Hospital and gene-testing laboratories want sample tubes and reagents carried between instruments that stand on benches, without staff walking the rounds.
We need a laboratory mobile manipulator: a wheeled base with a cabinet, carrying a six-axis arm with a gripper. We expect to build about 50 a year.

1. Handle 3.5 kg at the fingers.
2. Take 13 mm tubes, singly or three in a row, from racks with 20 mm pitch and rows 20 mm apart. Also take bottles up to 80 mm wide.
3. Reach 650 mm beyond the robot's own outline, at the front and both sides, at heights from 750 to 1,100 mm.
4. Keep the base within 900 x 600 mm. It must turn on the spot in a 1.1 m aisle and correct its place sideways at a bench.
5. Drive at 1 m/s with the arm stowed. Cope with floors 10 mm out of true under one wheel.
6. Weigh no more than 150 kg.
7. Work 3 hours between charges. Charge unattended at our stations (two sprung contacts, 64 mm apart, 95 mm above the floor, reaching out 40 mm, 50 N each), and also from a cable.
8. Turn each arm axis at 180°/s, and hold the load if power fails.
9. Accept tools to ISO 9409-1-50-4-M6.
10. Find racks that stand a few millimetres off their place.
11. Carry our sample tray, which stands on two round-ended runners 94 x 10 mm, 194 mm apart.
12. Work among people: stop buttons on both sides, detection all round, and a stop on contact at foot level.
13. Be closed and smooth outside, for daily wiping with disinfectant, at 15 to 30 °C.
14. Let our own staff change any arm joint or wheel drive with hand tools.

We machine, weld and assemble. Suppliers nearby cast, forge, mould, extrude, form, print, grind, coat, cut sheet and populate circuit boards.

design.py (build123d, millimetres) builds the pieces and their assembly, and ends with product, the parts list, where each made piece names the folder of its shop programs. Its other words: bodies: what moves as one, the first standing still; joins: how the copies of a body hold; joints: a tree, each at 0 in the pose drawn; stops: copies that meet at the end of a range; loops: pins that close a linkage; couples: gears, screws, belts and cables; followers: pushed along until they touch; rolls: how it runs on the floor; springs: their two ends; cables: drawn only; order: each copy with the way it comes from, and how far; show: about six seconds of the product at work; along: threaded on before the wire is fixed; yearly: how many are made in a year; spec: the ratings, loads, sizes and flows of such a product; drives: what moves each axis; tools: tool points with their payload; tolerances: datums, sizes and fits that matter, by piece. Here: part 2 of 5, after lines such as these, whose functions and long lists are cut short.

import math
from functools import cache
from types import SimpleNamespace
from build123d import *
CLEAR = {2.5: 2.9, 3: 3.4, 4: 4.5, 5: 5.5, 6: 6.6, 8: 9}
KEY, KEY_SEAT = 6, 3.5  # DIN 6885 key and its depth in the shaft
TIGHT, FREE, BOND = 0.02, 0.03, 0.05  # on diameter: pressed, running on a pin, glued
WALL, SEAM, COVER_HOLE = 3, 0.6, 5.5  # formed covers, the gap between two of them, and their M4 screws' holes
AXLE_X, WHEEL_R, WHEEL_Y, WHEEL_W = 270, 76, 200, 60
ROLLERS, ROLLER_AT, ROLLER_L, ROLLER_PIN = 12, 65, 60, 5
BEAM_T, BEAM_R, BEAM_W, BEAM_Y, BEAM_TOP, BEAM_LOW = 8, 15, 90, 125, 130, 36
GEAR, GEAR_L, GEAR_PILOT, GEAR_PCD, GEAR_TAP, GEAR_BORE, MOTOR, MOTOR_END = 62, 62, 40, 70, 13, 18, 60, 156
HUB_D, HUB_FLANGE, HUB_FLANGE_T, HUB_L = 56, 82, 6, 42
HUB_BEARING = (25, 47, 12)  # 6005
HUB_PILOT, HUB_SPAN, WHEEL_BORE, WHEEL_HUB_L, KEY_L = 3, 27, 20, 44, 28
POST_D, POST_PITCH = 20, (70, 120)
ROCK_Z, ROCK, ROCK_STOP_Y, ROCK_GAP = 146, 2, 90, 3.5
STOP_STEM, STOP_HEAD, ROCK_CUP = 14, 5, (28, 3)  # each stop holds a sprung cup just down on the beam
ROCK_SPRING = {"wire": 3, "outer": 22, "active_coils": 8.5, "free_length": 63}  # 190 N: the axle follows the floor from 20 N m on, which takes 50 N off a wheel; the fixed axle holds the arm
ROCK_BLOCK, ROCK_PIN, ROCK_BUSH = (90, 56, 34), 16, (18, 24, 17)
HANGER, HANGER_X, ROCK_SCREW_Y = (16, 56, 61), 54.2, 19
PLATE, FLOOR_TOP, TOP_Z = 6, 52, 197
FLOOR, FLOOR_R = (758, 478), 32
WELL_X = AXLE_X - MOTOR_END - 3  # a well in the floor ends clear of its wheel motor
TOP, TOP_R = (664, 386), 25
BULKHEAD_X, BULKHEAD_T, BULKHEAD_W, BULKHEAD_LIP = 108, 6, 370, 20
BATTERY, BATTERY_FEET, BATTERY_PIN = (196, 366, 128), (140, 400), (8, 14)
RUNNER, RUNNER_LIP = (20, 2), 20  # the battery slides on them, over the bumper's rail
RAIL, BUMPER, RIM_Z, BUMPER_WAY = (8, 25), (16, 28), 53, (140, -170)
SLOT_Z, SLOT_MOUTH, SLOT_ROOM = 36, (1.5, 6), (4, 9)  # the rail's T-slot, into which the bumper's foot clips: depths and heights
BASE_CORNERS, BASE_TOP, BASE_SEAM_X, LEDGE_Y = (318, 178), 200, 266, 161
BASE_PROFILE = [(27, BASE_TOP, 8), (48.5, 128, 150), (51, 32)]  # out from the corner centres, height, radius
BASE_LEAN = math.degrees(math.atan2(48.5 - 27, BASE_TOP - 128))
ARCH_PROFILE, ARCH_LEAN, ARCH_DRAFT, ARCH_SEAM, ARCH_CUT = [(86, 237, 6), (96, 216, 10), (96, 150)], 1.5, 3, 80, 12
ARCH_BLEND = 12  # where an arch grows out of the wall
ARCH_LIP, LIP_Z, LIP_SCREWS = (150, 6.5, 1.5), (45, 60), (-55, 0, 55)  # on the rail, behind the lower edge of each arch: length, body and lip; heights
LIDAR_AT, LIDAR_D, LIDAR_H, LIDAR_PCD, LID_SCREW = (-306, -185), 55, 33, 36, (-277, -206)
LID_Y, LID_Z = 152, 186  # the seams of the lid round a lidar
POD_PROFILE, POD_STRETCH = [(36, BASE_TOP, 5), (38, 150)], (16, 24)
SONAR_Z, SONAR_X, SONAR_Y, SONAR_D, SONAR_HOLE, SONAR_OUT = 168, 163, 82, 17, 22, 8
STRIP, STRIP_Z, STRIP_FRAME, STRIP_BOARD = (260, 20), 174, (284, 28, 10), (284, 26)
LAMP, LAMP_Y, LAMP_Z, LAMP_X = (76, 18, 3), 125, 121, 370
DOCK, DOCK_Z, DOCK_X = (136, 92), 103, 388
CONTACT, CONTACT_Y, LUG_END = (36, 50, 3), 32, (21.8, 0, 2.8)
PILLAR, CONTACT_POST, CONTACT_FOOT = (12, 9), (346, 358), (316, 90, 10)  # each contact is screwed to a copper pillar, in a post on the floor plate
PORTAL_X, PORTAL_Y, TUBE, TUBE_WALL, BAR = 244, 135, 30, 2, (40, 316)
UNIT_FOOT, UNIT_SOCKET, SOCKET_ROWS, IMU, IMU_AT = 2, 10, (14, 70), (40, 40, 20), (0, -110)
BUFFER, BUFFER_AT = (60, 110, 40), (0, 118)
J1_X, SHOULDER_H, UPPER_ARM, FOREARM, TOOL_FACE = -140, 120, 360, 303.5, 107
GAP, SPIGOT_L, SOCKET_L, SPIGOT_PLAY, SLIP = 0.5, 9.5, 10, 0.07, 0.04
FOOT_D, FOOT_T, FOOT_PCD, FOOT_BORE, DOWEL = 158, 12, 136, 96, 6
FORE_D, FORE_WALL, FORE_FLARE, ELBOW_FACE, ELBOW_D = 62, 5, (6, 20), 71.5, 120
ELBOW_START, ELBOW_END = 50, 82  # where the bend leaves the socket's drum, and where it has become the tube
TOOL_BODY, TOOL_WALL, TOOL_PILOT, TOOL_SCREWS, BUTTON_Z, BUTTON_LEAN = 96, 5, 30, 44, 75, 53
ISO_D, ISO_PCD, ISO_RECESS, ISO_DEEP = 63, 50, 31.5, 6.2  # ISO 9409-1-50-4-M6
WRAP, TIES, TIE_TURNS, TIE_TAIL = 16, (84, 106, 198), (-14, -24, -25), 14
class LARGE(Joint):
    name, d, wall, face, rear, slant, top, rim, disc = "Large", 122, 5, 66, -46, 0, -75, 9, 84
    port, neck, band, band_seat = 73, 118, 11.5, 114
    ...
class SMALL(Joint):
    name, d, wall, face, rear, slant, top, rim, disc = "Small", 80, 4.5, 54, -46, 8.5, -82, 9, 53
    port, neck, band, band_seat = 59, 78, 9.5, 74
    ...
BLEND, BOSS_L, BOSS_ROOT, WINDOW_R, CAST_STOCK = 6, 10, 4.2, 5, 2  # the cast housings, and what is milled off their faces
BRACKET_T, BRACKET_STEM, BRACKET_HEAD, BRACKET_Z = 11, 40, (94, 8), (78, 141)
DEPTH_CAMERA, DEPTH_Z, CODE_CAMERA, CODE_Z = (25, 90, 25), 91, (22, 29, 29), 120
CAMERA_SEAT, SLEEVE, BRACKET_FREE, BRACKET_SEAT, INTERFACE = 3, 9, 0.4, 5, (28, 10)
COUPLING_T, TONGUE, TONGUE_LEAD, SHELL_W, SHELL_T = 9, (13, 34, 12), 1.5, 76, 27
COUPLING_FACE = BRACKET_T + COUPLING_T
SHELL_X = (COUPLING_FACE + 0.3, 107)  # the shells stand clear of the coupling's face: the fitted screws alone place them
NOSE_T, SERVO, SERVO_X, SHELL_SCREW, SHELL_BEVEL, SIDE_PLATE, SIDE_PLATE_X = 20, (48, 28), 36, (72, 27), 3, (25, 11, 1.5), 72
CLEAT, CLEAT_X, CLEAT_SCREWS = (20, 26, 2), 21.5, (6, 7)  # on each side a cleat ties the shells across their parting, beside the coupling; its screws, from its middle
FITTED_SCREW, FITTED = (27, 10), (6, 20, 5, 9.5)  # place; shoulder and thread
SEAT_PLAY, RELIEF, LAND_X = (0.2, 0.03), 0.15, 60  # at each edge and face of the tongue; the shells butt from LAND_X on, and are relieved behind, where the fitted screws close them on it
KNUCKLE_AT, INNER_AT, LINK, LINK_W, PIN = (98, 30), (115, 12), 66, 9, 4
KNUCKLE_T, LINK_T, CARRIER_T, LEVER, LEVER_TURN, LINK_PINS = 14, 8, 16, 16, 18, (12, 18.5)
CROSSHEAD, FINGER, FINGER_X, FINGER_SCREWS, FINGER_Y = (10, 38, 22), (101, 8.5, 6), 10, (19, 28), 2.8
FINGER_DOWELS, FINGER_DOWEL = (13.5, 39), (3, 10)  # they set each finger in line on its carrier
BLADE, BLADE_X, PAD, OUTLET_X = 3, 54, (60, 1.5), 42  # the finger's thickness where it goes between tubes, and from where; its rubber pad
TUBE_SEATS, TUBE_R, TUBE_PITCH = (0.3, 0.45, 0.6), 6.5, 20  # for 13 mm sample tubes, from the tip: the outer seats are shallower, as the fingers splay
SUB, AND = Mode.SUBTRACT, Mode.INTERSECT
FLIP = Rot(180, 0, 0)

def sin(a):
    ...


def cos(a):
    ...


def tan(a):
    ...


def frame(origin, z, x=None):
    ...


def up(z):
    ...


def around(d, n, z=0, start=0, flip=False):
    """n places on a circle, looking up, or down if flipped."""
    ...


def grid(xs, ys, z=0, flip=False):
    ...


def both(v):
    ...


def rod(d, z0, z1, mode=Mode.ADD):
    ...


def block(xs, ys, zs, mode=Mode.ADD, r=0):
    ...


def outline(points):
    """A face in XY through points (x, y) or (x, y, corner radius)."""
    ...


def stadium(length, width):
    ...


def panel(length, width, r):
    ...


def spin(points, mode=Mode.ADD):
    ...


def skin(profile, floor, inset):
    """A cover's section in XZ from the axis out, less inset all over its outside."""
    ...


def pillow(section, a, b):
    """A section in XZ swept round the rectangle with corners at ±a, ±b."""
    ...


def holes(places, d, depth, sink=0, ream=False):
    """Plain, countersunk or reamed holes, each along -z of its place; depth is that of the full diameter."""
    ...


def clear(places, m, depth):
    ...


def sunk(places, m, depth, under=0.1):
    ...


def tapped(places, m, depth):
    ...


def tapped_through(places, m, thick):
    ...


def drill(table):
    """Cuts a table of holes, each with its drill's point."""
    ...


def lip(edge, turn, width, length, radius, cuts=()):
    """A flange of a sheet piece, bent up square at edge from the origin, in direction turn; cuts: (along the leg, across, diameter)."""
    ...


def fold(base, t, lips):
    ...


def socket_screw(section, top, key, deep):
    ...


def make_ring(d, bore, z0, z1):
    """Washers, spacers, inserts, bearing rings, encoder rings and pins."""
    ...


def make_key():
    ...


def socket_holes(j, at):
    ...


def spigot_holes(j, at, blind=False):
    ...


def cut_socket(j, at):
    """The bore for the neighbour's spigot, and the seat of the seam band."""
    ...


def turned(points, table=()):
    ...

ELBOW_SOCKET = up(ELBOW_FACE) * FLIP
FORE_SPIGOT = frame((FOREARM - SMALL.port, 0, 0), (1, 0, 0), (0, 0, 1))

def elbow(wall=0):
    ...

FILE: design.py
def forearm_outline(end):
    """The tube with its flare, from the root of the spigot."""
    start = ELBOW_END - FORE_SPIGOT.position.X
    return [(0, start), (FORE_D, start), (FORE_D, -FORE_FLARE[1], -16), (SMALL.neck, -FORE_FLARE[0], -8), (SMALL.neck, end), (0, end)]


@cache
def forearm_outside(stock=0):
    with BuildPart() as body:
        add(elbow())
        rod(ELBOW_D, ELBOW_START, ELBOW_FACE + stock)
        with Locations(FORE_SPIGOT):
            spin(forearm_outline(stock))
            rod(SMALL.socket - SPIGOT_PLAY + 2 * stock, stock, SPIGOT_L + stock)
    return body.part


@cache
def forearm_core(beyond):
    """The hollow as cast, and so far beyond both ends."""
    mouth, bore, start = LARGE.socket - 2 * CAST_STOCK, FORE_D - 2 * FORE_WALL, ELBOW_END - FORE_SPIGOT.position.X
    with BuildPart() as core:
        add(elbow(FORE_WALL))
        spin([(0, ELBOW_START), (ELBOW_D - 2 * FORE_WALL, ELBOW_START), (mouth, ELBOW_START + 7), (mouth, ELBOW_FACE + beyond), (0, ELBOW_FACE + beyond)])
        with Locations(FORE_SPIGOT):
            spin([(0, start), (bore, start), (bore, -FORE_FLARE[1]), (SMALL.spigot_bore, -FORE_FLARE[0]), (SMALL.spigot_bore, SPIGOT_L + beyond), (0, SPIGOT_L + beyond)])
    return core.part


def forearm_holes():
    return socket_holes(LARGE, ELBOW_SOCKET) + spigot_holes(SMALL, FORE_SPIGOT)


def make_forearm():
    spigot = SMALL.socket - SPIGOT_PLAY
    with BuildPart() as forearm:
        add(forearm_outside())
        add(forearm_core(1), mode=SUB)
        cut_socket(LARGE, ELBOW_SOCKET)
        with Locations(FORE_SPIGOT):
            spin([(spigot - 1, SPIGOT_L), (spigot + 1, SPIGOT_L), (spigot + 1, SPIGOT_L - 1)], SUB)
        drill(forearm_holes())
    return forearm.part


TOOL_SOCKET = up(SMALL.face + GAP)


def tool_housing_outline():
    j, low = SMALL, SMALL.face + GAP
    return [(j.socket, low, 0.5), (j.band_seat, low), (j.band_seat, low + j.band), (j.d, low + j.band), (j.d, TOOL_BODY, -1.5), (TOOL_PILOT, TOOL_BODY, 0.5),
            (TOOL_PILOT, TOOL_BODY - TOOL_WALL), (j.socket, TOOL_BODY - TOOL_WALL)]


def tool_wall_places(*turns):
    return [Rot(0, 0, a) * Pos(SMALL.d / 2, 0, BUTTON_Z) * Rot(0, 90, 0) for a in turns]


def tool_screw_places(z):
    return around(TOOL_SCREWS, 4, z, 22.5, flip=True)


def tool_housing_holes():
    return (socket_holes(SMALL, TOOL_SOCKET) + clear(tool_screw_places(TOOL_BODY - TOOL_WALL), 4, TOOL_WALL + 0.5)
            + tapped_through(tool_wall_places(*both(BUTTON_LEAN), 120), 8, (SMALL.d - SMALL.socket) / 2))


def make_tool_housing():
    return turned(tool_housing_outline(), tool_housing_holes())


def tool_flange_outline():
    return [(0, TOOL_BODY - 3), (TOOL_PILOT - SLIP, TOOL_BODY - 3, 0.5), (TOOL_PILOT - SLIP, TOOL_BODY), (ISO_D - 0.02, TOOL_BODY), (ISO_D - 0.02, TOOL_FACE, 1),
            (ISO_RECESS, TOOL_FACE, 1), (ISO_RECESS, TOOL_FACE - ISO_DEEP), (0, TOOL_FACE - ISO_DEEP)]


def tool_flange_holes():
    return (tapped_through(around(ISO_PCD, 4, TOOL_FACE, 45), 6, TOOL_FACE - TOOL_BODY) + tapped(tool_screw_places(TOOL_BODY), 4, 7)
            + holes(around(ISO_PCD, 1, TOOL_FACE), DOWEL, ISO_DEEP + 1, ream=True))


def make_tool_flange():
    return turned(tool_flange_outline(), tool_flange_holes())


INTERFACE_Z = TOOL_BODY - 3 - INTERFACE[1]


def make_interface():
    return make_ring(INTERFACE[0], 0, INTERFACE_Z, INTERFACE_Z + INTERFACE[1])


@cache
def make_button():
    return turned([(0, 2), (10, 2, -1), (10, 0), (8, 0), (8, -11), (0, -11)])


def belt(a, ra, b, rb):
    """The outline round two circles."""
    a, b = Vector(*a), Vector(*b)
    turn, half = math.degrees(math.atan2((b - a).Y, (b - a).X)), math.degrees(math.acos((ra - rb) / (b - a).length))
    on = lambda c, r, t: c + Vector(cos(turn + t), sin(turn + t)) * r
    return Face(Wire([Edge.make_three_point_arc(on(a, ra, half), on(a, ra, 180), on(a, ra, -half)), Edge.make_line(on(a, ra, -half), on(b, rb, -half)),
                      Edge.make_three_point_arc(on(b, rb, -half), on(b, rb, 0), on(b, rb, half)), Edge.make_line(on(b, rb, half), on(a, ra, half))]))


@cache
def make_tie():
    """Round the forearm and the wrapped cable, which lies toward +x."""
    cable = ((FORE_D + WRAP) / 2 + 1, 0)
    with BuildPart() as tie:
        extrude(belt((0, 0), FORE_D / 2 + 1, cable, WRAP / 2 + 2), 3.6)
        extrude(belt((0, 0), FORE_D / 2, cable, WRAP / 2 + 1), 3.6, mode=SUB)
        block(both(3), (FORE_D / 2 + 0.5, FORE_D / 2 + 6), (-1, 4.6))
        block(both(0.5), (FORE_D / 2 + 6, FORE_D / 2 + TIE_TAIL), (0, 3.6))
    return tie.part


# ================================================================ gripper and cameras
ALONG = frame((0, 0, 0), (1, 0, 0), (0, 0, 1))  # z along the tool, x up
CROSS_Y = KNUCKLE_AT[1] - LEVER
OUTER_PIN = (KNUCKLE_AT[0] - INNER_AT[0], KNUCKLE_AT[1] - INNER_AT[1])  # on the carrier, from its inner pin
CAMERA_X = BRACKET_HEAD[1]


def stroke(angle):
    """Where the crosshead stands at that angle of the links."""
    return KNUCKLE_AT[0] + LEVER * tan(angle - LEVER_TURN)


def camera_screw_places():
    return [frame((CAMERA_SEAT, y, z), (-1, 0, 0)) for z, half in ((DEPTH_Z, 22.5), (CODE_Z, 10)) for y in both(half)]


def bracket_screw_places(z):
    return around(ISO_PCD, 2, z, 90, flip=True)


def bracket_holes():
    return holes(within([ALONG], *around(ISO_PCD, 2, BRACKET_T)), DOWEL, BRACKET_T + 2, ream=True)


def make_bracket():
    """Screwed to the coupling on two dowels; it stands clear of the flange, and the gripper's load passes through four steel sleeves."""
    with BuildPart() as bracket:
        with BuildSketch(Plane.YZ.offset(BRACKET_FREE)):
            Circle(ISO_D / 2)
            Rectangle(BRACKET_STEM, BRACKET_Z[0], align=(Align.CENTER, Align.MIN))
        extrude(amount=BRACKET_T - BRACKET_FREE)
        with BuildSketch(Plane.YZ.offset(BRACKET_FREE)):
            with Locations((0, sum(BRACKET_Z) / 2 - 1)):
                RectangleRounded(BRACKET_HEAD[0], BRACKET_Z[1] - BRACKET_Z[0] + 2, 5)
        extrude(amount=CAMERA_X - BRACKET_FREE)
        block((BRACKET_FREE, 20), both(BRACKET_STEM / 2), (BRACKET_Z[1] - 5, BRACKET_Z[1]))  # hood over the code camera
        with Locations(ALONG):
            rod(ISO_RECESS + 0.5, 0, BRACKET_T, SUB)
            with Locations(*around(ISO_PCD, 4, 0, 45)):
                rod(SLEEVE + 0.5, 0, BRACKET_T, SUB)
            with Locations(*bracket_screw_places(BRACKET_SEAT)):
                rod(8, 0, BRACKET_SEAT, SUB)
                rod(CLEAR[4], 0, -BRACKET_T, SUB)
        with Locations(*camera_screw_places()):
            rod(6.2, 0, CAMERA_SEAT, SUB)
            rod(CLEAR[3], 0, -CAMERA_X, SUB)
        drill(bracket_holes())
    return bracket.part


def make_depth_camera():
    deep, wide, high = DEPTH_CAMERA
    with BuildPart() as camera:
        with BuildSketch(Plane.YZ.offset(CAMERA_X)):
            with Locations((0, DEPTH_Z)):
                SlotOverall(wide, high)
        extrude(amount=deep)
        fillet(camera.faces().sort_by(Axis.X)[-1].edges(), 2)
        with Locations(*[frame((CAMERA_X + deep, y, DEPTH_Z), (1, 0, 0)) for y in (-32, -17, 4, 32)]):
            rod(9, 0, -1, SUB)
        with Locations(*camera_screw_places()[:2]):
            rod(3, 0, -10, SUB)
    return camera.part


def make_code_camera():
    deep, wide, high = CODE_CAMERA
    with BuildPart() as camera:
        block((CAMERA_X, CAMERA_X + deep), both(wide / 2), (CODE_Z - high / 2, CODE_Z + high / 2))
        with Locations(*camera_screw_places()[2:]):
            rod(3, 0, -10, SUB)
    return camera.part


def make_ring_light():
    return turned([(0, 0), (31, 0), (31, 19, -5), (13, 19), (13, 14), (0, 14)])


def coupling_outline():
    """About the tool axis; the tongue is milled from the top."""
    return [(0, -5), (ISO_RECESS - SLIP, -5, 0.5), (ISO_RECESS - SLIP, BRACKET_T), (ISO_D, BRACKET_T), (ISO_D, COUPLING_FACE), (0, COUPLING_FACE)]


def coupling_holes():
    cross = [frame((s * TONGUE[2] / 2, -s * FITTED_SCREW[1], FITTED_SCREW[0]), (s, 0, 0)) for s in both(1)]
    return (sunk(around(ISO_PCD, 4, COUPLING_FACE, 45), 6, COUPLING_T + 1) + holes(around(ISO_PCD, 2, COUPLING_FACE), DOWEL - TIGHT, COUPLING_T + 2, ream=True)
            + tapped_through(bracket_screw_places(BRACKET_T), 4, COUPLING_T) + holes(cross, FITTED[0] + FREE, TONGUE[2] + 2, sink=FITTED[0] + 1, ream=True))


def make_coupling():
    with BuildPart() as coupling:
        spin(coupling_outline())
        block(both(TONGUE[2] / 2), both(TONGUE[1] / 2), (COUPLING_FACE, COUPLING_FACE + TONGUE[0]))
        chamfer(coupling.faces().sort_by(Axis.Z)[-1].edges(), TONGUE_LEAD)
        drill(coupling_holes())
    return coupling.part


SHELL_CORNER, SIDE_CORNER = 3.5, 1.6
SHELL_SEAT, SHELL_SEATS = 15, [(*FITTED_SCREW, 11), (*SHELL_SCREW, 8)]  # the screw heads' seats: above the parting; place and size
SERVO_END, LEVER_ROOM = SERVO_X + SERVO[0], (SERVO_X + SERVO[0] + 2, INNER_AT[0] - 3.5)
SHELL_ROOMS = [("the servo's bed", (SERVO_X, SERVO_END + 0.1), both(SERVO[1] / 2 + 0.05), SERVO[1] / 2 + 0.05),
               ("the crosshead's guide", LEVER_ROOM, both(CROSSHEAD[1] / 2 + 3.5), CROSSHEAD[2] / 2 + 0.1),
               ("the rod's way", (SERVO_END - 6, SERVO_END + 8), both(8), CROSSHEAD[2] / 2 + 0.1),
               ("the tongue's seat", (SHELL_X[0] - 7, SHELL_X[0] + TONGUE[0] + 1), both(TONGUE[1] / 2 + SEAT_PLAY[0]), TONGUE[2] / 2 + SEAT_PLAY[1]),
               ("the knuckles' room", LEVER_ROOM, both(SHELL_W / 2 + 7), KNUCKLE_T / 2 + 0.2),
               ("the relief of the parting", (SHELL_X[0] - 7, LAND_X), both(SHELL_W / 2 + 7), RELIEF)]
SIDE_ROOMS = [((SIDE_PLATE_X - SIDE_PLATE[0] / 2 - 2, SERVO_END + 8), (s * (SHELL_W / 2 - SIDE_PLATE[2]), s * (SHELL_W / 2 + 7)), SIDE_PLATE[1] / 2 + 0.2) for s in both(1)]


CLEATS = [turn * frame((CLEAT_X, SHELL_W / 2, 0), (0, 1, 0), (1, 0, 0)) for turn in (Pos(), FLIP)]


def cleat_screw_places(z):
    return grid([CLEAT_SCREWS[0]], both(CLEAT_SCREWS[1]), z)


def shell_holes():
    """The lower shell; the upper one is the same piece, turned over."""
    inside = (tapped([Pos(*FITTED_SCREW, -TONGUE[2] / 2 - SEAT_PLAY[1])], FITTED[2], 11) + tapped([Pos(*SHELL_SCREW, 0)], 4, 17)
              + holes(grid([KNUCKLE_AT[0]], both(KNUCKLE_AT[1]), -KNUCKLE_T / 2 - 0.2), PIN, 10, ream=True) + holes(grid([INNER_AT[0]], both(INNER_AT[1])), PIN + FREE, NOSE_T + 2, ream=True))
    fitted, plain = (Pos(x, -y, -SHELL_T) * FLIP for x, y in (FITTED_SCREW, SHELL_SCREW))
    outside = holes([fitted], FITTED[0], SHELL_T - 3, ream=True) + clear([plain], 4, SHELL_T + 1) + tapped_through([Pos(OUTLET_X, 0, -SHELL_T) * FLIP], 8, SHELL_T - SERVO[1] / 2)
    sides = tapped([place for cleat in CLEATS for p in cleat_screw_places(0) if (place := cleat * p).position.Z < 0], 3, 7)
    return {"inside": inside, "outside": outside, "sides": sides}


@cache
def shell_blank():
    with BuildPart() as shell:
        with BuildSketch():
            add(outline([(SHELL_X[0], -SHELL_W / 2, 5), (SHELL_X[1], -SHELL_W / 2, 7), (SHELL_X[1], -INNER_AT[1] - 6, 3.5), (INNER_AT[0] + 6, -INNER_AT[1] - 6, 6),
                         (INNER_AT[0] + 6, INNER_AT[1] + 6, 6), (SHELL_X[1], INNER_AT[1] + 6, 3.5), (SHELL_X[1], SHELL_W / 2, 7), (SHELL_X[0], SHELL_W / 2, 5)]))
        extrude(amount=-SHELL_T)
        block((SHELL_X[1], 130), both(40), (-NOSE_T, -SHELL_T), SUB)  # the inner links straddle the nose
        for _, xs, ys, depth in SHELL_ROOMS:
            block(xs, ys, (0, -depth), SUB, r=SHELL_CORNER)
        for x, y, d in SHELL_SEATS:
            with Locations((x, -y)):
                rod(d, -SHELL_SEAT, -SHELL_T, SUB)
    return shell.part


@cache
def make_gripper_shell():
    with BuildPart() as shell:
        add(shell_blank())
        for xs, ys, depth in SIDE_ROOMS:
            block(xs, ys, (0, -depth), SUB, r=SIDE_CORNER)
        with Locations(*[Pos(0, y, -SHELL_T) * Rot(45, 0, 0) for y in both(SHELL_W / 2)]):
            block((0, SHELL_X[1]), both(SHELL_BEVEL * sin(45)), both(SHELL_BEVEL * sin(45)), SUB)
        drill(sum(shell_holes().values(), []))
    return shell.part


def side_plate_plan():
    return panel(*SIDE_PLATE[:2], 0.5)


@cache
def make_side_plate():
    return plate(side_plate_plan(), 0, SIDE_PLATE[2])


def cleat_plan():
    with BuildSketch() as plan:
        RectangleRounded(*CLEAT[:2], 2)
        with Locations(*cleat_screw_places(0)):
            Circle(CLEAR[3] / 2, mode=SUB)
    return plan.face()


@cache
def make_cleat():
    return plate(cleat_plan(), 0, CLEAT[2])


@cache
def make_fitted_screw():
    d, shoulder, m, thread = FITTED
    return socket_screw([(0, 4.5), (10, 4.5), (10, 0), (d - 0.02, 0), (d - 0.02, -shoulder), (m, -shoulder), (m, -shoulder - thread), (0, -shoulder - thread)], 4.5, 3, 2.5)


def make_servo():
    with BuildPart() as servo:
        block((SERVO_X + 0.05, SERVO_X + SERVO[0] + 0.05), both(SERVO[1] / 2), both(SERVO[1] / 2), r=4)
        with Locations(ALONG):
            rod(8.1, SERVO_X + SERVO[0] - 26, SERVO_X + SERVO[0] + 1, SUB)
    return servo.part


def make_servo_rod():
    """From the crosshead's middle."""
    with BuildPart() as ram:
        with Locations(ALONG):
            rod(8, -30, -CROSSHEAD[0] / 2)
            rod(4, -CROSSHEAD[0] / 2, 2)
    return ram.part


def crosshead_holes():
    return holes(grid([0], both(CROSS_Y), CROSSHEAD[2] / 2), PIN - TIGHT, CROSSHEAD[2] + 2, ream=True) + tapped_through([frame((-CROSSHEAD[0] / 2, 0, 0), (-1, 0, 0))], 4, CROSSHEAD[0])


@cache
def crosshead_blank():
    with BuildPart() as head:
        with BuildSketch(Plane.YZ):
            Rectangle(*CROSSHEAD[1:])
            with GridLocations(2 * (7 + 10), 0, 2, 1):  # the knuckles' forks work here
                RectangleRounded(20, KNUCKLE_T + 0.4, 3.5, mode=SUB)
        extrude(amount=CROSSHEAD[0] / 2, both=True)
    return head.part


def with_holes(blank, table):
    with BuildPart() as piece:
        add(blank)
        drill(table)
    return piece.part


def make_crosshead():
    return with_holes(crosshead_blank(), crosshead_holes())


def knuckle_holes():
    return holes([up(KNUCKLE_T / 2)], PIN + FREE, KNUCKLE_T + 2, ream=True) + holes(grid(LINK_PINS, [0], KNUCKLE_T / 2), 3 - TIGHT, KNUCKLE_T + 2, ream=True)


KNUCKLE_FORK = Rot(0, 0, -90 - LEVER_TURN) * Pos(LEVER + 6, 0) * stadium(17.5, PIN + 0.06)


@cache
def knuckle_blank():
    with BuildPart() as knuckle:
        with BuildSketch(Plane.XY.offset(-KNUCKLE_T / 2)) as plan:
            Circle(7)
            Rectangle(LINK_PINS[1] + 3.5, LINK_W, align=(Align.MIN, Align.CENTER))
            Rectangle(LEVER + 4, 9, rotation=-90 - LEVER_TURN, align=(Align.MIN, Align.CENTER))
            fillet([v for v in plan.vertices() if 6.9 < math.hypot(v.X, v.Y) < 7.1 and abs(v.Y) > 1], 3)
        extrude(amount=KNUCKLE_T)
    return knuckle.part


@cache
def make_knuckle():
    with BuildPart() as knuckle:
        add(knuckle_blank())
        extrude(KNUCKLE_FORK, KNUCKLE_T, both=True, mode=SUB)
        block((LINK_PINS[0] - 4, 30), both(7), both(LINK_T / 2 + 0.03), SUB)  # the outer link sits here
        drill(knuckle_holes())
    return knuckle.part


def outer_link_holes():
    return holes(grid(LINK_PINS, [0], LINK_T / 2), 3 - TIGHT, LINK_T + 2, ream=True) + holes([Pos(LINK, 0, LINK_T / 2)], PIN + FREE, LINK_T + 2, ream=True)


@cache
def outer_link_blank():
    start, end, half = LINK_PINS[0] - 3.5, LINK + LINK_W / 2, LINK_W / 2
    with BuildPart() as link:
        extrude(outline([(start, -half), (end, -half, half - 0.1), (end, half, half - 0.1), (start, half)]), LINK_T / 2, both=True)
    return link.part


@cache
def make_outer_link():
    return with_holes(outer_link_blank(), outer_link_holes())


def inner_link_holes():
    return holes([up(SHELL_T), FLIP * up(SHELL_T)], PIN - TIGHT, SHELL_T - NOSE_T + 2, ream=True) + holes([Pos(LINK, 0, CARRIER_T)], PIN - TIGHT, 2 * CARRIER_T + 2, ream=True)


@cache
def inner_link_blank():
    half = [(9, NOSE_T + 0.2, 3.5), (-5, NOSE_T + 0.2), (-5, SHELL_T, 2), (33, SHELL_T, 6), (46, CARRIER_T, 6), (LINK + 5, CARRIER_T, 2), (LINK + 5, CARRIER_T / 2 + 0.2), (LINK - 20, CARRIER_T / 2 + 0.2, 3.5)]
    with BuildPart() as link:
        extrude(Plane.XZ * outline(half + [(p[0], -p[1], *p[2:]) for p in half[::-1]]), LINK_W / 2, both=True)
    return link.part


@cache
def make_inner_link():
    return with_holes(inner_link_blank(), inner_link_holes())


CARRIER_TIP, CARRIER_BACK, CARRIER_BEVEL, CARRIER_FORK, FINGER_Z = 43, 11, 12, OUTER_PIN[0] + 6.5, -3


def finger_screw_places(y, hand):
    return [frame((x, y, hand * FINGER_Z), (0, 1, 0)) for x in FINGER_SCREWS]


def finger_dowel_places(y, hand):
    return [frame((x, y, hand * FINGER_Z), (0, -1, 0)) for x in FINGER_DOWELS]


def carrier_holes(hand):
    top = CARRIER_T / 2
    return (holes([up(top)], PIN + FREE, CARRIER_T + 2, ream=True) + holes([Pos(*OUTER_PIN, top)], PIN - TIGHT, CARRIER_T + 2, ream=True)
            + clear(finger_screw_places(CARRIER_BACK, hand), 3, CARRIER_BACK - FINGER_Y + 1)
            + holes(finger_dowel_places(FINGER_Y, hand), FINGER_DOWEL[0] - TIGHT, FINGER_DOWEL[1] / 2 + 0.8, ream=True))


@cache
def carrier_blank(hand):
    """hand 1 carries the left finger; -1 is its mirror image."""
    with BuildPart() as carrier:
        with BuildSketch(Plane.XY.offset(-CARRIER_T / 2)) as plan:
            add(belt((0, 0), 6, OUTER_PIN, 6))
            add(outline([(-6, FINGER_Y), (CARRIER_TIP, FINGER_Y), (CARRIER_TIP, CARRIER_BACK), (-6, CARRIER_BACK)]))
            fillet([v for v in plan.vertices() if -4 < v.X < 8 and min(abs(v.Y - FINGER_Y), abs(v.Y - CARRIER_BACK)) < 0.01], 3.5)
        extrude(amount=CARRIER_T)
        block((-30, CARRIER_FORK), (0, 30), both(LINK_T / 2 + 0.1), SUB)
        extrude(Plane.XZ * outline([(CARRIER_TIP - CARRIER_BEVEL, CARRIER_T / 2), (CARRIER_TIP, 0), (CARRIER_TIP, CARRIER_T / 2)]), 20, both=True, mode=SUB)
        if hand < 0:
            mirror(about=Plane.XY, mode=Mode.REPLACE)
    return carrier.part


def make_carrier(hand):
    return with_holes(carrier_blank(hand), carrier_holes(hand))


def finger_holes():
    dowels = [at * FLIP for at in finger_dowel_places(FINGER_Y, 0)]
    return tapped_through(finger_screw_places(FINGER_Y, 0), 3, FINGER[1]) + holes(dowels, FINGER_DOWEL[0] + FREE, FINGER[1] + 2, ream=True)


@cache
def finger_blank():
    """With its pad it is 4.5 thick, for the gap of 7 between the rows of a rack of 20 pitch."""
    tip, face = FINGER_X + FINGER[0], FINGER_Y - FINGER[1]
    with BuildPart() as finger:
        extrude(outline([(FINGER_X, face), (tip, face, 0.5), (tip, face + BLADE, 2), (BLADE_X, face + BLADE, 12), (CARRIER_TIP, FINGER_Y), (FINGER_X, FINGER_Y)]), FINGER[2] / 2, both=True)
    return finger.part


def pad_plan():
    tip, back = FINGER_X + FINGER[0] - 0.5, FINGER_Y - FINGER[1]
    with BuildSketch() as plan:
        with Locations((tip, back)):
            Rectangle(*PAD, align=Align.MAX)
        with Locations(*[(tip - 11.5 - k * TUBE_PITCH, back - PAD[1] + deep - TUBE_R) for k, deep in enumerate(TUBE_SEATS)]):
            Circle(TUBE_R, mode=SUB)
    return plan.sketch


@cache
def make_finger_pad():
    return plate(pad_plan(), *both(FINGER[2] / 2))


@cache
def make_finger():
    return with_holes(finger_blank(), finger_holes())


def make_outlet():
    with BuildPart() as outlet:
        block(both(7), both(8), (0, 13), r=2)
        rod(8, 0, -8)
    return outlet.part


# ================================================================ wheels and axles: z runs outward along the wheel's axis
BEAM_INSIDE = BEAM_Y - BEAM_T
WHEEL_FACE = WHEEL_Y - WHEEL_W / 2


def roller_places(hand):
    return [Rot(0, 0, k * 360 / ROLLERS) * Pos(ROLLER_AT, 0, WHEEL_Y) * Rot(hand * 45, 0, 0) for k in range(ROLLERS)]


@cache
def make_roller():
    half = ROLLER_L / 2
    end = math.sqrt(WHEEL_R ** 2 - half ** 2 / 2) - ROLLER_AT
    with BuildPart() as roller:
        with BuildSketch(Plane.XZ):
            with BuildLine():
                ThreePointArc((end, -half), (WHEEL_R - ROLLER_AT, 0), (end, half))
                Polyline((end, half), (ROLLER_PIN / 2 + 0.05, half), (ROLLER_PIN / 2 + 0.05, -half), (end, -half))
            make_face()
        revolve(axis=Axis.Z)
    return roller.part


def cut_keyway(bore, z0, z1):
    rod(bore, z0, z1, SUB)
    block((0, bore / 2 + KEY - KEY_SEAT + 0.3), both(KEY / 2 + 0.01), (z0, z1), SUB)


@cache
def make_wheel(hand):
    near, far, reach = WHEEL_FACE, WHEEL_FACE + WHEEL_W, ROLLER_L / 2 + 0.2
    with BuildPart(mode=Mode.PRIVATE) as fork:  # a roller's axle between two lugs of the side plates
        rod(ROLLER_PIN, -reach, reach)
        for side in both(1):
            block((-22, 4), both(4.5), (side * reach, side * (reach + 2.5)))
    with BuildPart() as wheel:
        spin([(0, near), (44, near), (44, near + 5), (108, near + 5), (108, near + 8), (44, near + 8), (44, far - 8), (108, far - 8), (108, far - 5), (34, far - 5), (34, near + WHEEL_HUB_L), (0, near + WHEEL_HUB_L)])
        add([at * fork.part for at in roller_places(hand)])
        cut_keyway(WHEEL_BORE, near, near + WHEEL_HUB_L)
    return wheel.part


def gear_screw_places(z):
    return around(GEAR_PCD, 4, z, 45)

@cache
def make_gearmotor():
    """The motor lies toward +x."""
    back = BEAM_INSIDE - GEAR_L
    with BuildPart() as unit:
        block((-GEAR / 2, 46), both(GEAR / 2), (back, BEAM_INSIDE), r=3)
        rod(GEAR_PILOT - 0.4, BEAM_INSIDE, BEAM_INSIDE + 3)
        with Locations(frame((0, 0, back + GEAR_L / 2), (1, 0, 0), (0, 1, 0))):
            block(both(MOTOR / 2), both(MOTOR / 2), (46, MOTOR_END - 20), r=9)
            block(both(MOTOR / 2 - 2), both(MOTOR / 2 - 2), (MOTOR_END - 20, MOTOR_END), r=12)  # brake and encoder
        rod(30.2, back, BEAM_INSIDE + 3, SUB)
        rod(48.4, back + 19.9, back + 40.1, SUB)
        with Locations(*gear_screw_places(BEAM_INSIDE)):
            rod(5, 0, -GEAR_TAP, SUB)
    return unit.part


@cache
def make_gear_output():
    with BuildPart() as hub:
        rod(30, BEAM_INSIDE - GEAR_L, BEAM_INSIDE + 2)
        rod(48, BEAM_INSIDE - GEAR_L + 20, BEAM_INSIDE - GEAR_L + 40)  # its crown wheel
        cut_keyway(GEAR_BORE, BEAM_INSIDE - GEAR_L, BEAM_INSIDE + 2)
    return hub.part


def hub_outline():
    """The bearings slide in, and are shut in by the lip and the pilot ring."""
    end, lip, seat = BEAM_Y + HUB_L, BEAM_Y + HUB_SPAN + HUB_BEARING[2], HUB_BEARING[1] + 0.02
    return [(seat, BEAM_Y, 0.5), (HUB_FLANGE, BEAM_Y, 0.5), (HUB_FLANGE, BEAM_Y + HUB_FLANGE_T, 0.5), (HUB_D, BEAM_Y + HUB_FLANGE_T, -1), (HUB_D, end, 1), (41, end), (41, lip), (seat, lip)]


def hub_pilot_outline():
    """Centres the hub in the beam's hole, which also takes the gearbox's pilot."""
    low, high = BEAM_Y - 4, BEAM_Y + HUB_PILOT - 0.05
    return [(36, low), (GEAR_PILOT - SLIP, low, 0.5), (GEAR_PILOT - SLIP, BEAM_Y), (HUB_BEARING[1] - 0.02, BEAM_Y), (HUB_BEARING[1] - 0.02, high, 0.5), (36, high)]


@cache
def make_hub_pilot():
    return turned(hub_pilot_outline())


def hub_holes():
    return clear(gear_screw_places(BEAM_Y + HUB_FLANGE_T), 5, HUB_FLANGE_T + 1)


@cache
def make_hub_housing():
    return turned(hub_outline(), hub_holes())


SHAFT_ENDS = (BEAM_INSIDE - 40, WHEEL_FACE + WHEEL_HUB_L - 0.5)
SHAFT_KEYS = [(GEAR_BORE, BEAM_INSIDE - 20), (WHEEL_BORE, WHEEL_FACE + WHEEL_HUB_L / 2)]  # seat and middle of each key


def key_place(d, z):
    return frame((d / 2 - KEY_SEAT, 0, z), (1, 0, 0), (0, 0, 1))


def wheel_shaft_outline():
    journal, collar = HUB_BEARING[0] + 0.01, (BEAM_Y + HUB_PILOT + HUB_BEARING[2], BEAM_Y + HUB_SPAN)
    return [(0, SHAFT_ENDS[0]), (GEAR_BORE - 0.02, SHAFT_ENDS[0], 1), (GEAR_BORE - 0.02, BEAM_Y - 2), (journal, BEAM_Y - 2, 0.5), (journal, collar[0]), (30, collar[0]), (30, collar[1]),
            (journal, collar[1]), (journal, WHEEL_FACE, 0.5), (WHEEL_BORE - 0.02, WHEEL_FACE), (WHEEL_BORE - 0.02, SHAFT_ENDS[1], 1), (0, SHAFT_ENDS[1])]


def wheel_shaft_holes():
    return tapped([up(SHAFT_ENDS[1])], 8, 17)


@cache
def make_wheel_shaft():
    with BuildPart() as shaft:
        spin(wheel_shaft_outline())
        with Locations(*[key_place(*seat) for seat in SHAFT_KEYS]):
            add(make_key(), mode=SUB)
        drill(wheel_shaft_holes())
    return shaft.part


def beam_sheet():
    """Upside down: the web's top is z = 0."""
    with BuildSketch() as web:
        Rectangle(BEAM_W, 2 * (BEAM_INSIDE - BEAM_R))
    return web.sketch, BEAM_T, [lip(BEAM_INSIDE - BEAM_R, turn, BEAM_W, BEAM_TOP - BEAM_LOW - BEAM_T - BEAM_R, BEAM_R) for turn in both(90)]


def beam_holes():
    hubs = [frame((0, side * BEAM_Y, BEAM_TOP - WHEEL_R), (0, side, 0), (1, 0, 0)) for side in both(1)]
    return (holes(hubs, GEAR_PILOT, BEAM_T + 1) + clear([hub * p for hub in hubs for p in gear_screw_places(0)], 5, BEAM_T + 1)
            + clear(grid(both(POST_PITCH[0] / 2), both(POST_PITCH[1] / 2) + both(ROCK_SCREW_Y), flip=True), 6, BEAM_T + 1))


def folded(sheet, table=()):
    with BuildPart() as piece:
        fold(*sheet)
        if table:
            drill(table)
    return piece.part


@cache
def make_axle_beam():
    return folded(beam_sheet(), beam_holes())


POST_L = TOP_Z - PLATE - BEAM_TOP
STOP_L = POST_L - ROCK_GAP
ROCK_SPRING_L = STOP_L - STOP_HEAD - ROCK_CUP[1]


def post_outline():
    return [(0, 0), (POST_D, 0, 0.5), (POST_D, -POST_L, 0.5), (0, -POST_L)]


def post_holes():
    return tapped([up(0), up(-POST_L) * FLIP], 6, 14)


@cache
def make_post():
    return turned(post_outline(), post_holes())


def rocker_stop_outline():
    return [(0, 0), (STOP_STEM, 0, 0.5), (STOP_STEM, STOP_HEAD - STOP_L), (POST_D, STOP_HEAD - STOP_L), (POST_D, -STOP_L, 0.3), (0, -STOP_L)]


def rocker_stop_holes():
    """Its long screw draws the spring down."""
    return tapped([up(0)], 6, 22)


@cache
def make_rocker_stop():
    return turned(rocker_stop_outline(), rocker_stop_holes())


def rocker_cup_outline():
    return [(STOP_STEM + 0.3, -ROCK_SPRING_L, 0.3), (ROCK_CUP[0], -ROCK_SPRING_L, 0.3), (ROCK_CUP[0], -POST_L, 2), (POST_D + 0.2, -POST_L, 0.3), (POST_D + 0.2, STOP_HEAD - STOP_L), (STOP_STEM + 0.3, STOP_HEAD - STOP_L)]


@cache
def make_rocker_cup():
    return turned(rocker_cup_outline())


def make_rocker_spring():
    return make_ring(ROCK_SPRING["outer"], ROCK_SPRING["outer"] - 2 * ROCK_SPRING["wire"], 0, ROCK_SPRING_L)


def rocker_holes():
    return (holes([frame((ROCK_BLOCK[0] / 2, 0, 0), (1, 0, 0))], ROCK_BUSH[0], ROCK_BLOCK[0] + 2, ream=True)
            + tapped(grid(both(POST_PITCH[0] / 2), both(ROCK_SCREW_Y), BEAM_TOP - ROCK_Z, flip=True), 6, 14))


def rocker_blank():
    low, high, half = BEAM_TOP - ROCK_Z, BEAM_TOP - ROCK_Z + ROCK_BLOCK[2], ROCK_BLOCK[1] / 2
    with BuildPart() as rocker:
        extrude(Plane.YZ * outline([(-half, low), (half, low), (half, high), (-half, high)]), ROCK_BLOCK[0] / 2, both=True)
    return rocker.part


def make_rocker_block():
    return with_holes(rocker_blank(), rocker_holes())


def hanger_holes():
    return holes([frame((HANGER[0] / 2, 0, 0), (1, 0, 0))], ROCK_PIN, HANGER[0] + 2, ream=True) + tapped(grid([0], both(ROCK_SCREW_Y), TOP_Z - PLATE - ROCK_Z), 6, 14)


def hanger_blank():
    high, half = TOP_Z - PLATE - ROCK_Z, HANGER[1] / 2
    with BuildPart() as hanger:
        extrude(Plane.YZ * outline([(-half, high - HANGER[2], 14), (half, high - HANGER[2], 14), (half, high), (-half, high)]), HANGER[0] / 2, both=True)
    return hanger.part


@cache
def make_hanger():
    return with_holes(hanger_blank(), hanger_holes())


CLIP_X = HANGER_X + HANGER[0] / 2 + 0.1


def rocker_pin_outline():
    d = ROCK_PIN - 0.02
    half = [(d, CLIP_X), (15.2, CLIP_X), (15.2, CLIP_X + 1.1), (d, CLIP_X + 1.1), (d, CLIP_X + 4, 1), (0, CLIP_X + 4)]  # grooves to DIN 471
    return half + [(p[0], -p[1], *p[2:]) for p in half[::-1]]


def make_rocker_pin():
    return turned(rocker_pin_outline())


# ================================================================ chassis
HALF_TURNS = [Rot(0, 0, 0), Rot(0, 0, 180)]
RAIL_SCREW_Z = FLOOR_TOP - PLATE / 2


def rail_screw_places(out):
    """On the +x half."""
    return ([frame((FLOOR[0] / 2 + out, y, RAIL_SCREW_Z), (1, 0, 0)) for y in both(120)]
            + [frame((x, side * (FLOOR[1] / 2 + out), RAIL_SCREW_Z), (0, side, 0)) for x in (25, 170) for side in both(1)])


def battery_screw_places(z):
    return grid(both(BATTERY_FEET[0] / 2), [-BATTERY_FEET[1] / 2], z)


def post_screw_places(z):
    return grid([CONTACT_POST[0] - 10], both(CONTACT_Y / 2), z)


def floor_plan():
    with BuildSketch() as plan:
        RectangleRounded(*FLOOR, FLOOR_R)
        RectangleRounded(120, 300, 20, mode=SUB)  # air for the battery
        # The wells are open to the side: with the bumper rail off, a wheel slides off its shaft, and its gearmotor drops out.
        well = [(WELL_X, 49, 5), (AXLE_X + 52, 49, 5), (AXLE_X + 52, 164, 5), (AXLE_X + 78, 164, 5), (AXLE_X + 78, 260, 5), (AXLE_X - 78, 260, 5), (AXLE_X - 78, 128, 5), (WELL_X, 128, 5)]
        for sx in both(1):
            for sy in both(1):
                add(outline([(sx * x, sy * y, r) for x, y, r in well][::sx * sy]), mode=SUB)
        with Locations(*[t * Pos(*BUMPER_WAY) for t in HALF_TURNS]):
            Circle(6, mode=SUB)
    return plan.sketch


def floor_holes():
    return tapped_through(battery_screw_places(FLOOR_TOP) + within(HALF_TURNS[1:], *post_screw_places(FLOOR_TOP)), 6, PLATE) + tapped([t * p for t in HALF_TURNS for p in rail_screw_places(0)], 3, 9.5)


def plate(plan, z0, z1, table=()):
    with BuildPart() as piece:
        extrude(up(z0) * plan, z1 - z0, dir=(0, 0, 1))
        if table:
            drill(table)
    return piece.part


@cache
def make_cable_bush():
    return turned([(8, 1.5), (15, 1.5, 0.5), (15, 0), (12, 0), (12, -PLATE), (13, -PLATE), (11.5, -PLATE - 2.5), (8, -PLATE - 2.5)])


def make_floor():
    return plate(floor_plan(), FLOOR_TOP - PLATE, FLOOR_TOP, floor_holes())


BULKHEAD_H = TOP_Z - PLATE - FLOOR_TOP
BULKHEAD_SCREWS = (-150, 0, 150)
BULKHEAD_IN = 22  # from its outer face to the screws


def bulkhead_sheet():
    """x runs up from the floor, z toward the battery."""
    edge = BULKHEAD_H - 2 * BULKHEAD_T
    with BuildSketch() as web:
        Rectangle(edge, BULKHEAD_W, align=(Align.MIN, Align.CENTER))
        with Locations(*[(edge / 2, y) for y in (-120, 0, 120)]):
            RectangleRounded(70, 80, 15, mode=SUB)
    return web.sketch, BULKHEAD_T, [lip(edge, 0, BULKHEAD_W, BULKHEAD_LIP, BULKHEAD_T)]


def bulkhead_holes():
    return tapped_through([frame((BULKHEAD_H, y, BULKHEAD_IN), (1, 0, 0)) for y in BULKHEAD_SCREWS], 6, BULKHEAD_T)


@cache
def make_bulkhead():
    return folded(bulkhead_sheet(), bulkhead_holes())


BAR_SCREWS = (-95, 0, 95)
LIDARS = [t * Pos(*LIDAR_AT, TOP_Z) for t in HALF_TURNS]
TOP_SCREWS = {
    "bulkhead": grid(both(BULKHEAD_X - BULKHEAD_IN), BULKHEAD_SCREWS, TOP_Z),
    "post": grid([-AXLE_X + x for x in both(POST_PITCH[0] / 2)], both(POST_PITCH[1] / 2), TOP_Z),
    "hanger": grid([AXLE_X + x for x in both(HANGER_X)], both(ROCK_SCREW_Y), TOP_Z),
    "stop": grid([AXLE_X], both(ROCK_STOP_Y), TOP_Z),
}
SIDE_SCREWS, END_SCREWS = grid((-200, 0, 200), [-LEDGE_Y - 9], BASE_TOP), grid([BASE_SEAM_X + 7.5], both(105), BASE_TOP)


def top_plan():
    with BuildSketch() as plan:
        RectangleRounded(*TOP, TOP_R)
        with Locations(*[t * Pos(*LIDAR_AT) for t in HALF_TURNS]):
            SlotOverall(LIDAR_D, 28)
            Circle(7, mode=SUB)
        add([t * belt(LID_SCREW, 6, (LID_SCREW[0], 10 - TOP[1] / 2), 12) for t in HALF_TURNS])
        RectangleRounded(120, 150, 15, mode=SUB)  # cable ways
        with GridLocations(320, 190, 2, 2):
            RectangleRounded(80, 110, 15, mode=SUB)
    return plan.sketch


def unit_screw_places(size, z):
    return grid([0], both(size[1] / 2 + 6), z)


PLATE_UNITS = {"Inertial unit": (IMU, Pos(*IMU_AT, TOP_Z)), "Buffer 24 V": (BUFFER, Pos(*BUFFER_AT, TOP_Z) * Rot(0, 0, 90))}


def plate_unit_screws(z):
    return [at * p for size, at in PLATE_UNITS.values() for p in unit_screw_places(size, z)]


def top_holes():
    on_plate = lambda places: [t * p * up(-WALL) for t in HALF_TURNS for p in places]
    return (sunk(sum(TOP_SCREWS.values(), []), 6, PLATE + 1) + tapped_through(grid(both(PORTAL_X), BAR_SCREWS, TOP_Z), 6, PLATE)
            + tapped_through(on_plate(SIDE_SCREWS + END_SCREWS) + plate_unit_screws(0), 4, PLATE) + tapped_through(on_plate([Pos(*LID_SCREW, BASE_TOP)]), 3, PLATE)
            + clear([at * p for at in LIDARS for p in around(LIDAR_PCD, 2)], 4, PLATE + 1))


def make_top_plate():
    return plate(top_plan(), TOP_Z - PLATE, TOP_Z, top_holes())


def make_battery():
    """It slides in toward +y, where two pins enter the runners' ends."""
    end = BATTERY[1] / 2
    with BuildPart() as battery:
        block(both(BATTERY[0] / 2), both(end), (0, BATTERY[2]), r=6)
        block(both(BATTERY_FEET[0] / 2 + 12), (-BATTERY_FEET[1] / 2 - 9, 0), (0, 3), r=5)
        block(both(30), both(30), (BATTERY[2], BATTERY[2] + 6), r=4)  # keyed sockets for load and chargers
        block(both(55), (-end - 30, -end + 10), (50, 62), r=9)  # handle
        block(both(47), (-end - 23, -end), (50, 62), SUB, r=3)
        with Locations(*[frame((x, end, BATTERY_PIN[1]), (0, 1, 0)) for x in both(BATTERY_FEET[0] / 2)]):
            spin([(0, 0), (BATTERY_PIN[0], 0), (BATTERY_PIN[0], 12, 2.5), (0, 12)])
        with Locations(*battery_screw_places(0)):
            rod(CLEAR[6], 0, 3, SUB)
    return battery.part


def runner_sheet():
    """x runs the way that the battery goes in."""
    (width, t), end = RUNNER, BATTERY[1] / 2
    with BuildSketch() as strip:
        with Locations((end, 0)):
            Rectangle(end + FLOOR[1] / 2 - 14, width, align=(Align.MAX, Align.CENTER))
        with Locations((-BATTERY_FEET[1] / 2, 0)):
            Circle(CLEAR[6] / 2, mode=SUB)
    return strip.sketch, t, [lip(end, 0, width, RUNNER_LIP, t, [(BATTERY_PIN[1] - t, 0, BATTERY_PIN[0] + 0.6)])]


@cache
def make_battery_runner():
    return folded(runner_sheet())


def rim(section, out):
    """A section (out from the path, z) swept round the +x half of the floor plate."""
    x, y = FLOOR[0] / 2 + out, FLOOR[1] / 2 + out
    with BuildPart() as piece:
        with BuildLine() as path:
            FilletPolyline((SEAM, -y), (x, -y), (x, y), (SEAM, y), radius=FLOOR_R + out)
        sweep(Plane((SEAM, -y, 0), x_dir=(0, -1, 0), z_dir=(-1, 0, 0)) * outline(section), path.line)
    return piece.part


BUMPER_LEAD = frame((BUMPER_WAY[0], -FLOOR[1] / 2 - RAIL[0], SLOT_Z), (0, -1, 0))


LIPS = [Pos(AXLE_X, s * FLOOR[1] / 2) * Rot(0, 0, 90 - 90 * s) for s in both(1)]  # on the rail's inner face, y outward


def lip_screw_places(out):
    return [frame((x, out, RAIL_SCREW_Z), (0, 1, 0)) for x in LIP_SCREWS]


def arch_lip_holes():
    return tapped_through(lip_screw_places(0), 3, ARCH_LIP[1])


@cache
def arch_lip_blank():
    with BuildPart() as bar:
        block(both(ARCH_LIP[0] / 2), (-ARCH_LIP[1], 0), LIP_Z)
    return bar.part


@cache
def make_arch_lip():
    """It keeps the side cover off the wheel, and comes away with the rail."""
    with BuildPart() as bar:
        add(arch_lip_blank())
        block(both(ARCH_LIP[0]), (ARCH_LIP[2] - ARCH_LIP[1], 0), (RIM_Z, LIP_Z[1]), SUB)
        drill(arch_lip_holes())
    return bar.part


def rail_holes():
    return holes(rail_screw_places(RAIL[0]) + within(LIPS, *lip_screw_places(RAIL[0])), CLEAR[3], RAIL[0] + 1, sink=7) + holes([BUMPER_LEAD], 5, RAIL[0] + 1)


def about_slot(lower):
    """Points (out, under the slot's middle) and their mirror images, from below up."""
    return [(out, SLOT_Z - dz) for out, dz in lower] + [(out, SLOT_Z + dz) for out, dz in lower[::-1]]


def rail_section():
    half, (lips, mouth), (deep, room) = RAIL[0] / 2, SLOT_MOUTH, SLOT_ROOM
    slot = about_slot([(half, mouth / 2), (half - lips, mouth / 2), (half - lips, room / 2), (half - deep, room / 2)])
    return [(-half, RIM_Z - RAIL[1]), (half, RIM_Z - RAIL[1]), *slot, (half, RIM_Z), (-half, RIM_Z)]


@cache
def make_bumper_rail():
    return with_holes(rim(rail_section(), RAIL[0] / 2), rail_holes())


@cache
def make_bumper():
    (deep, high), neck = BUMPER, SLOT_MOUTH[1] / 2 - 0.1
    foot = about_slot([(0, neck), (-SLOT_MOUTH[0], neck), (-SLOT_MOUTH[0], neck + 0.9), (0.4 - SLOT_ROOM[0], neck - 0.5)])
    return rim([(0, RIM_Z - high), (deep, RIM_Z - high, 10), (deep, RIM_Z, 10), (0, RIM_Z), *foot[::-1]], RAIL[0])


# ================================================================ base covers
@cache
def base_body(inset):
    """The whole base, of which each cover is a part."""
    floor = BASE_PROFILE[-1][1]
    arch = skin(ARCH_PROFILE, ARCH_PROFILE[-1][1], inset)
    with BuildPart(mode=Mode.PRIVATE) as bulge:  # about the wheel's axis, y up
        add(Solid.revolve(Rot(0, 0, ARCH_DRAFT) * arch, 180 - 2 * ARCH_DRAFT, Axis.Z))
        legs = [Vector(s * sin(ARCH_DRAFT), -cos(ARCH_DRAFT)) * 60 for s in (1, -1)]
        add([Solid.extrude(Rot(0, 0, a) * arch, leg) for a, leg in zip((ARCH_DRAFT, 180 - ARCH_DRAFT), legs)])
        extrude(up(ARCH_PROFILE[-1][1]) * outline([(0, 0), *((leg.X, leg.Y) for leg in legs)]), ARCH_PROFILE[0][1] - inset - ARCH_PROFILE[-1][1], dir=(0, 0, 1))
    wall = pillow(skin(BASE_PROFILE, floor, inset), *BASE_CORNERS)
    arches = [turn * Pos(x, -ARCH_PROFILE[0][1], WHEEL_R) * Rot(90 - ARCH_LEAN, 0, 0) * up(-ARCH_PROFILE[0][1]) * bulge.part for turn in HALF_TURNS for x in both(AXLE_X)]
    lies_on = lambda edge, part: edge.position_at(0.5).Z > floor + 1 and part.shell().distance_to(edge.position_at(0.5)) < 0.001
    with BuildPart() as body:
        add([wall, *arches])
        block(both(400), both(300), (floor, BASE_TOP + 1), AND)
        fillet([edge for edge in body.edges() if lies_on(edge, wall) and any(lies_on(edge, arch) for arch in arches)], ARCH_BLEND + inset)
        for turn in HALF_TURNS:
            add(turn * Pos(LIDAR_AT[0] + POD_STRETCH[0] / 2, LIDAR_AT[1] + POD_STRETCH[1] / 2) * pillow(skin(POD_PROFILE, POD_PROFILE[-1][1], inset), *(s / 2 for s in POD_STRETCH)))
    return body.part


def shell(body, xs, ys, zs):
    """The wall between a body and its inside, within a box."""
    with BuildPart(mode=Mode.PRIVATE) as wall:
        add(body(0))
        block(xs, ys, zs, AND)
        add(body(WALL), mode=SUB)
    add(wall.part)


def wall_out(z):
    """How far the leaning wall stands out from the corner centres."""
    return BASE_PROFILE[0][0] + (BASE_TOP - z) * tan(BASE_LEAN)


def seam_face(gap):
    """Seen from the side: what belongs to the side cover, which carries the flat faces of both arches."""
    x, r = BASE_SEAM_X + gap, ARCH_SEAM + gap
    with BuildSketch() as side:
        Rectangle(2 * x, 2 * BASE_TOP + 40)
        with Locations(*grid(both(AXLE_X), [0])):
            SlotOverall(2 * (WHEEL_R + r), 2 * r, rotation=90)
        fillet([v for v in side.vertices() if WHEEL_R + r / 2 < v.Y < BASE_TOP], 10 - gap)
    return side.face()


ARCH_FACE = Pos(0, -ARCH_PROFILE[0][1], WHEEL_R) * Rot(90 - ARCH_LEAN, 0, 0) * Pos(0, -WHEEL_R)
SIDE_BOX = (both(AXLE_X + ARCH_SEAM - SEAM / 2), (-260, -LEDGE_Y), (RIM_Z + 0.5, BASE_TOP + 1))
END_BOX = ((BASE_SEAM_X + SEAM / 2, 390), both(260), (RIM_Z + 0.5, BASE_TOP + 1))
SIDE_SONARS = [frame((x, -BASE_CORNERS[1] - wall_out(SONAR_Z), SONAR_Z), (0, -1, 0), (1, 0, 0)) for x in both(SONAR_X)]
END_SONARS = [frame((BASE_CORNERS[0] + wall_out(SONAR_Z), y, SONAR_Z), (1, 0, 0), (0, 1, 0)) for y in both(SONAR_Y)]
LEANING = Rot(-BASE_LEAN, 0, 0)
STRIP_AT = frame((0, -BASE_CORNERS[1] - wall_out(STRIP_Z), STRIP_Z), (0, -1, 0), (1, 0, 0)) * LEANING
LAMPS = [frame((LAMP_X, y, LAMP_Z), (1, 0, 0), (0, 1, 0)) for y in both(LAMP_Y)]
DOCK_AT = frame((DOCK_X, 0, DOCK_Z), (1, 0, 0), (0, 1, 0))
CONTACTS = [DOCK_AT * Pos(x, -8, 1) for x in both(CONTACT_Y)]


def side_cover_holes():
    return holes(SIDE_SCREWS, COVER_HOLE, WALL + 1) + holes([p * LEANING for p in SIDE_SONARS], SONAR_HOLE, WALL + 1)


@cache
def make_side_cover():
    with BuildPart() as cover:
        shell(base_body, *SIDE_BOX)
        extrude(ARCH_FACE * seam_face(-SEAM / 2), 100, both=True, mode=AND)
        with BuildSketch(Plane(STRIP_AT)):
            SlotOverall(STRIP[0] + 0.3, STRIP[1] + 0.3)
        extrude(amount=WALL + 2, both=True, mode=SUB)
        drill(side_cover_holes())
    return cover.part


def end_cover_holes(front):
    return (holes(END_SCREWS, COVER_HOLE, WALL + 1) + holes([p * LEANING for p in END_SONARS], SONAR_HOLE, WALL + 1)
            + holes([p * up(-2) for p in LAMPS], 6, WALL + 5) + holes([p * up(BASE_CORNERS[0] + 50 - DOCK_X) for p in CONTACTS if front], PILLAR[0] + 4, WALL + 5))


def lid_box(gap):
    return (BASE_SEAM_X + gap, 370), (LID_Y + gap, 240), (LID_Z + gap, BASE_TOP + 1)


def make_end_cover(front):
    with BuildPart() as cover:
        shell(base_body, *END_BOX)
        for side in both(1):
            extrude(Plane.XZ.offset(side * (ARCH_PROFILE[0][1] - ARCH_CUT)) * seam_face(SEAM / 2), side * 2 * ARCH_CUT, mode=SUB)
        block(*lid_box(-SEAM / 2), SUB)  # with the lid off, the cover slides out past the lidar
        drill(end_cover_holes(front))
    return cover.part
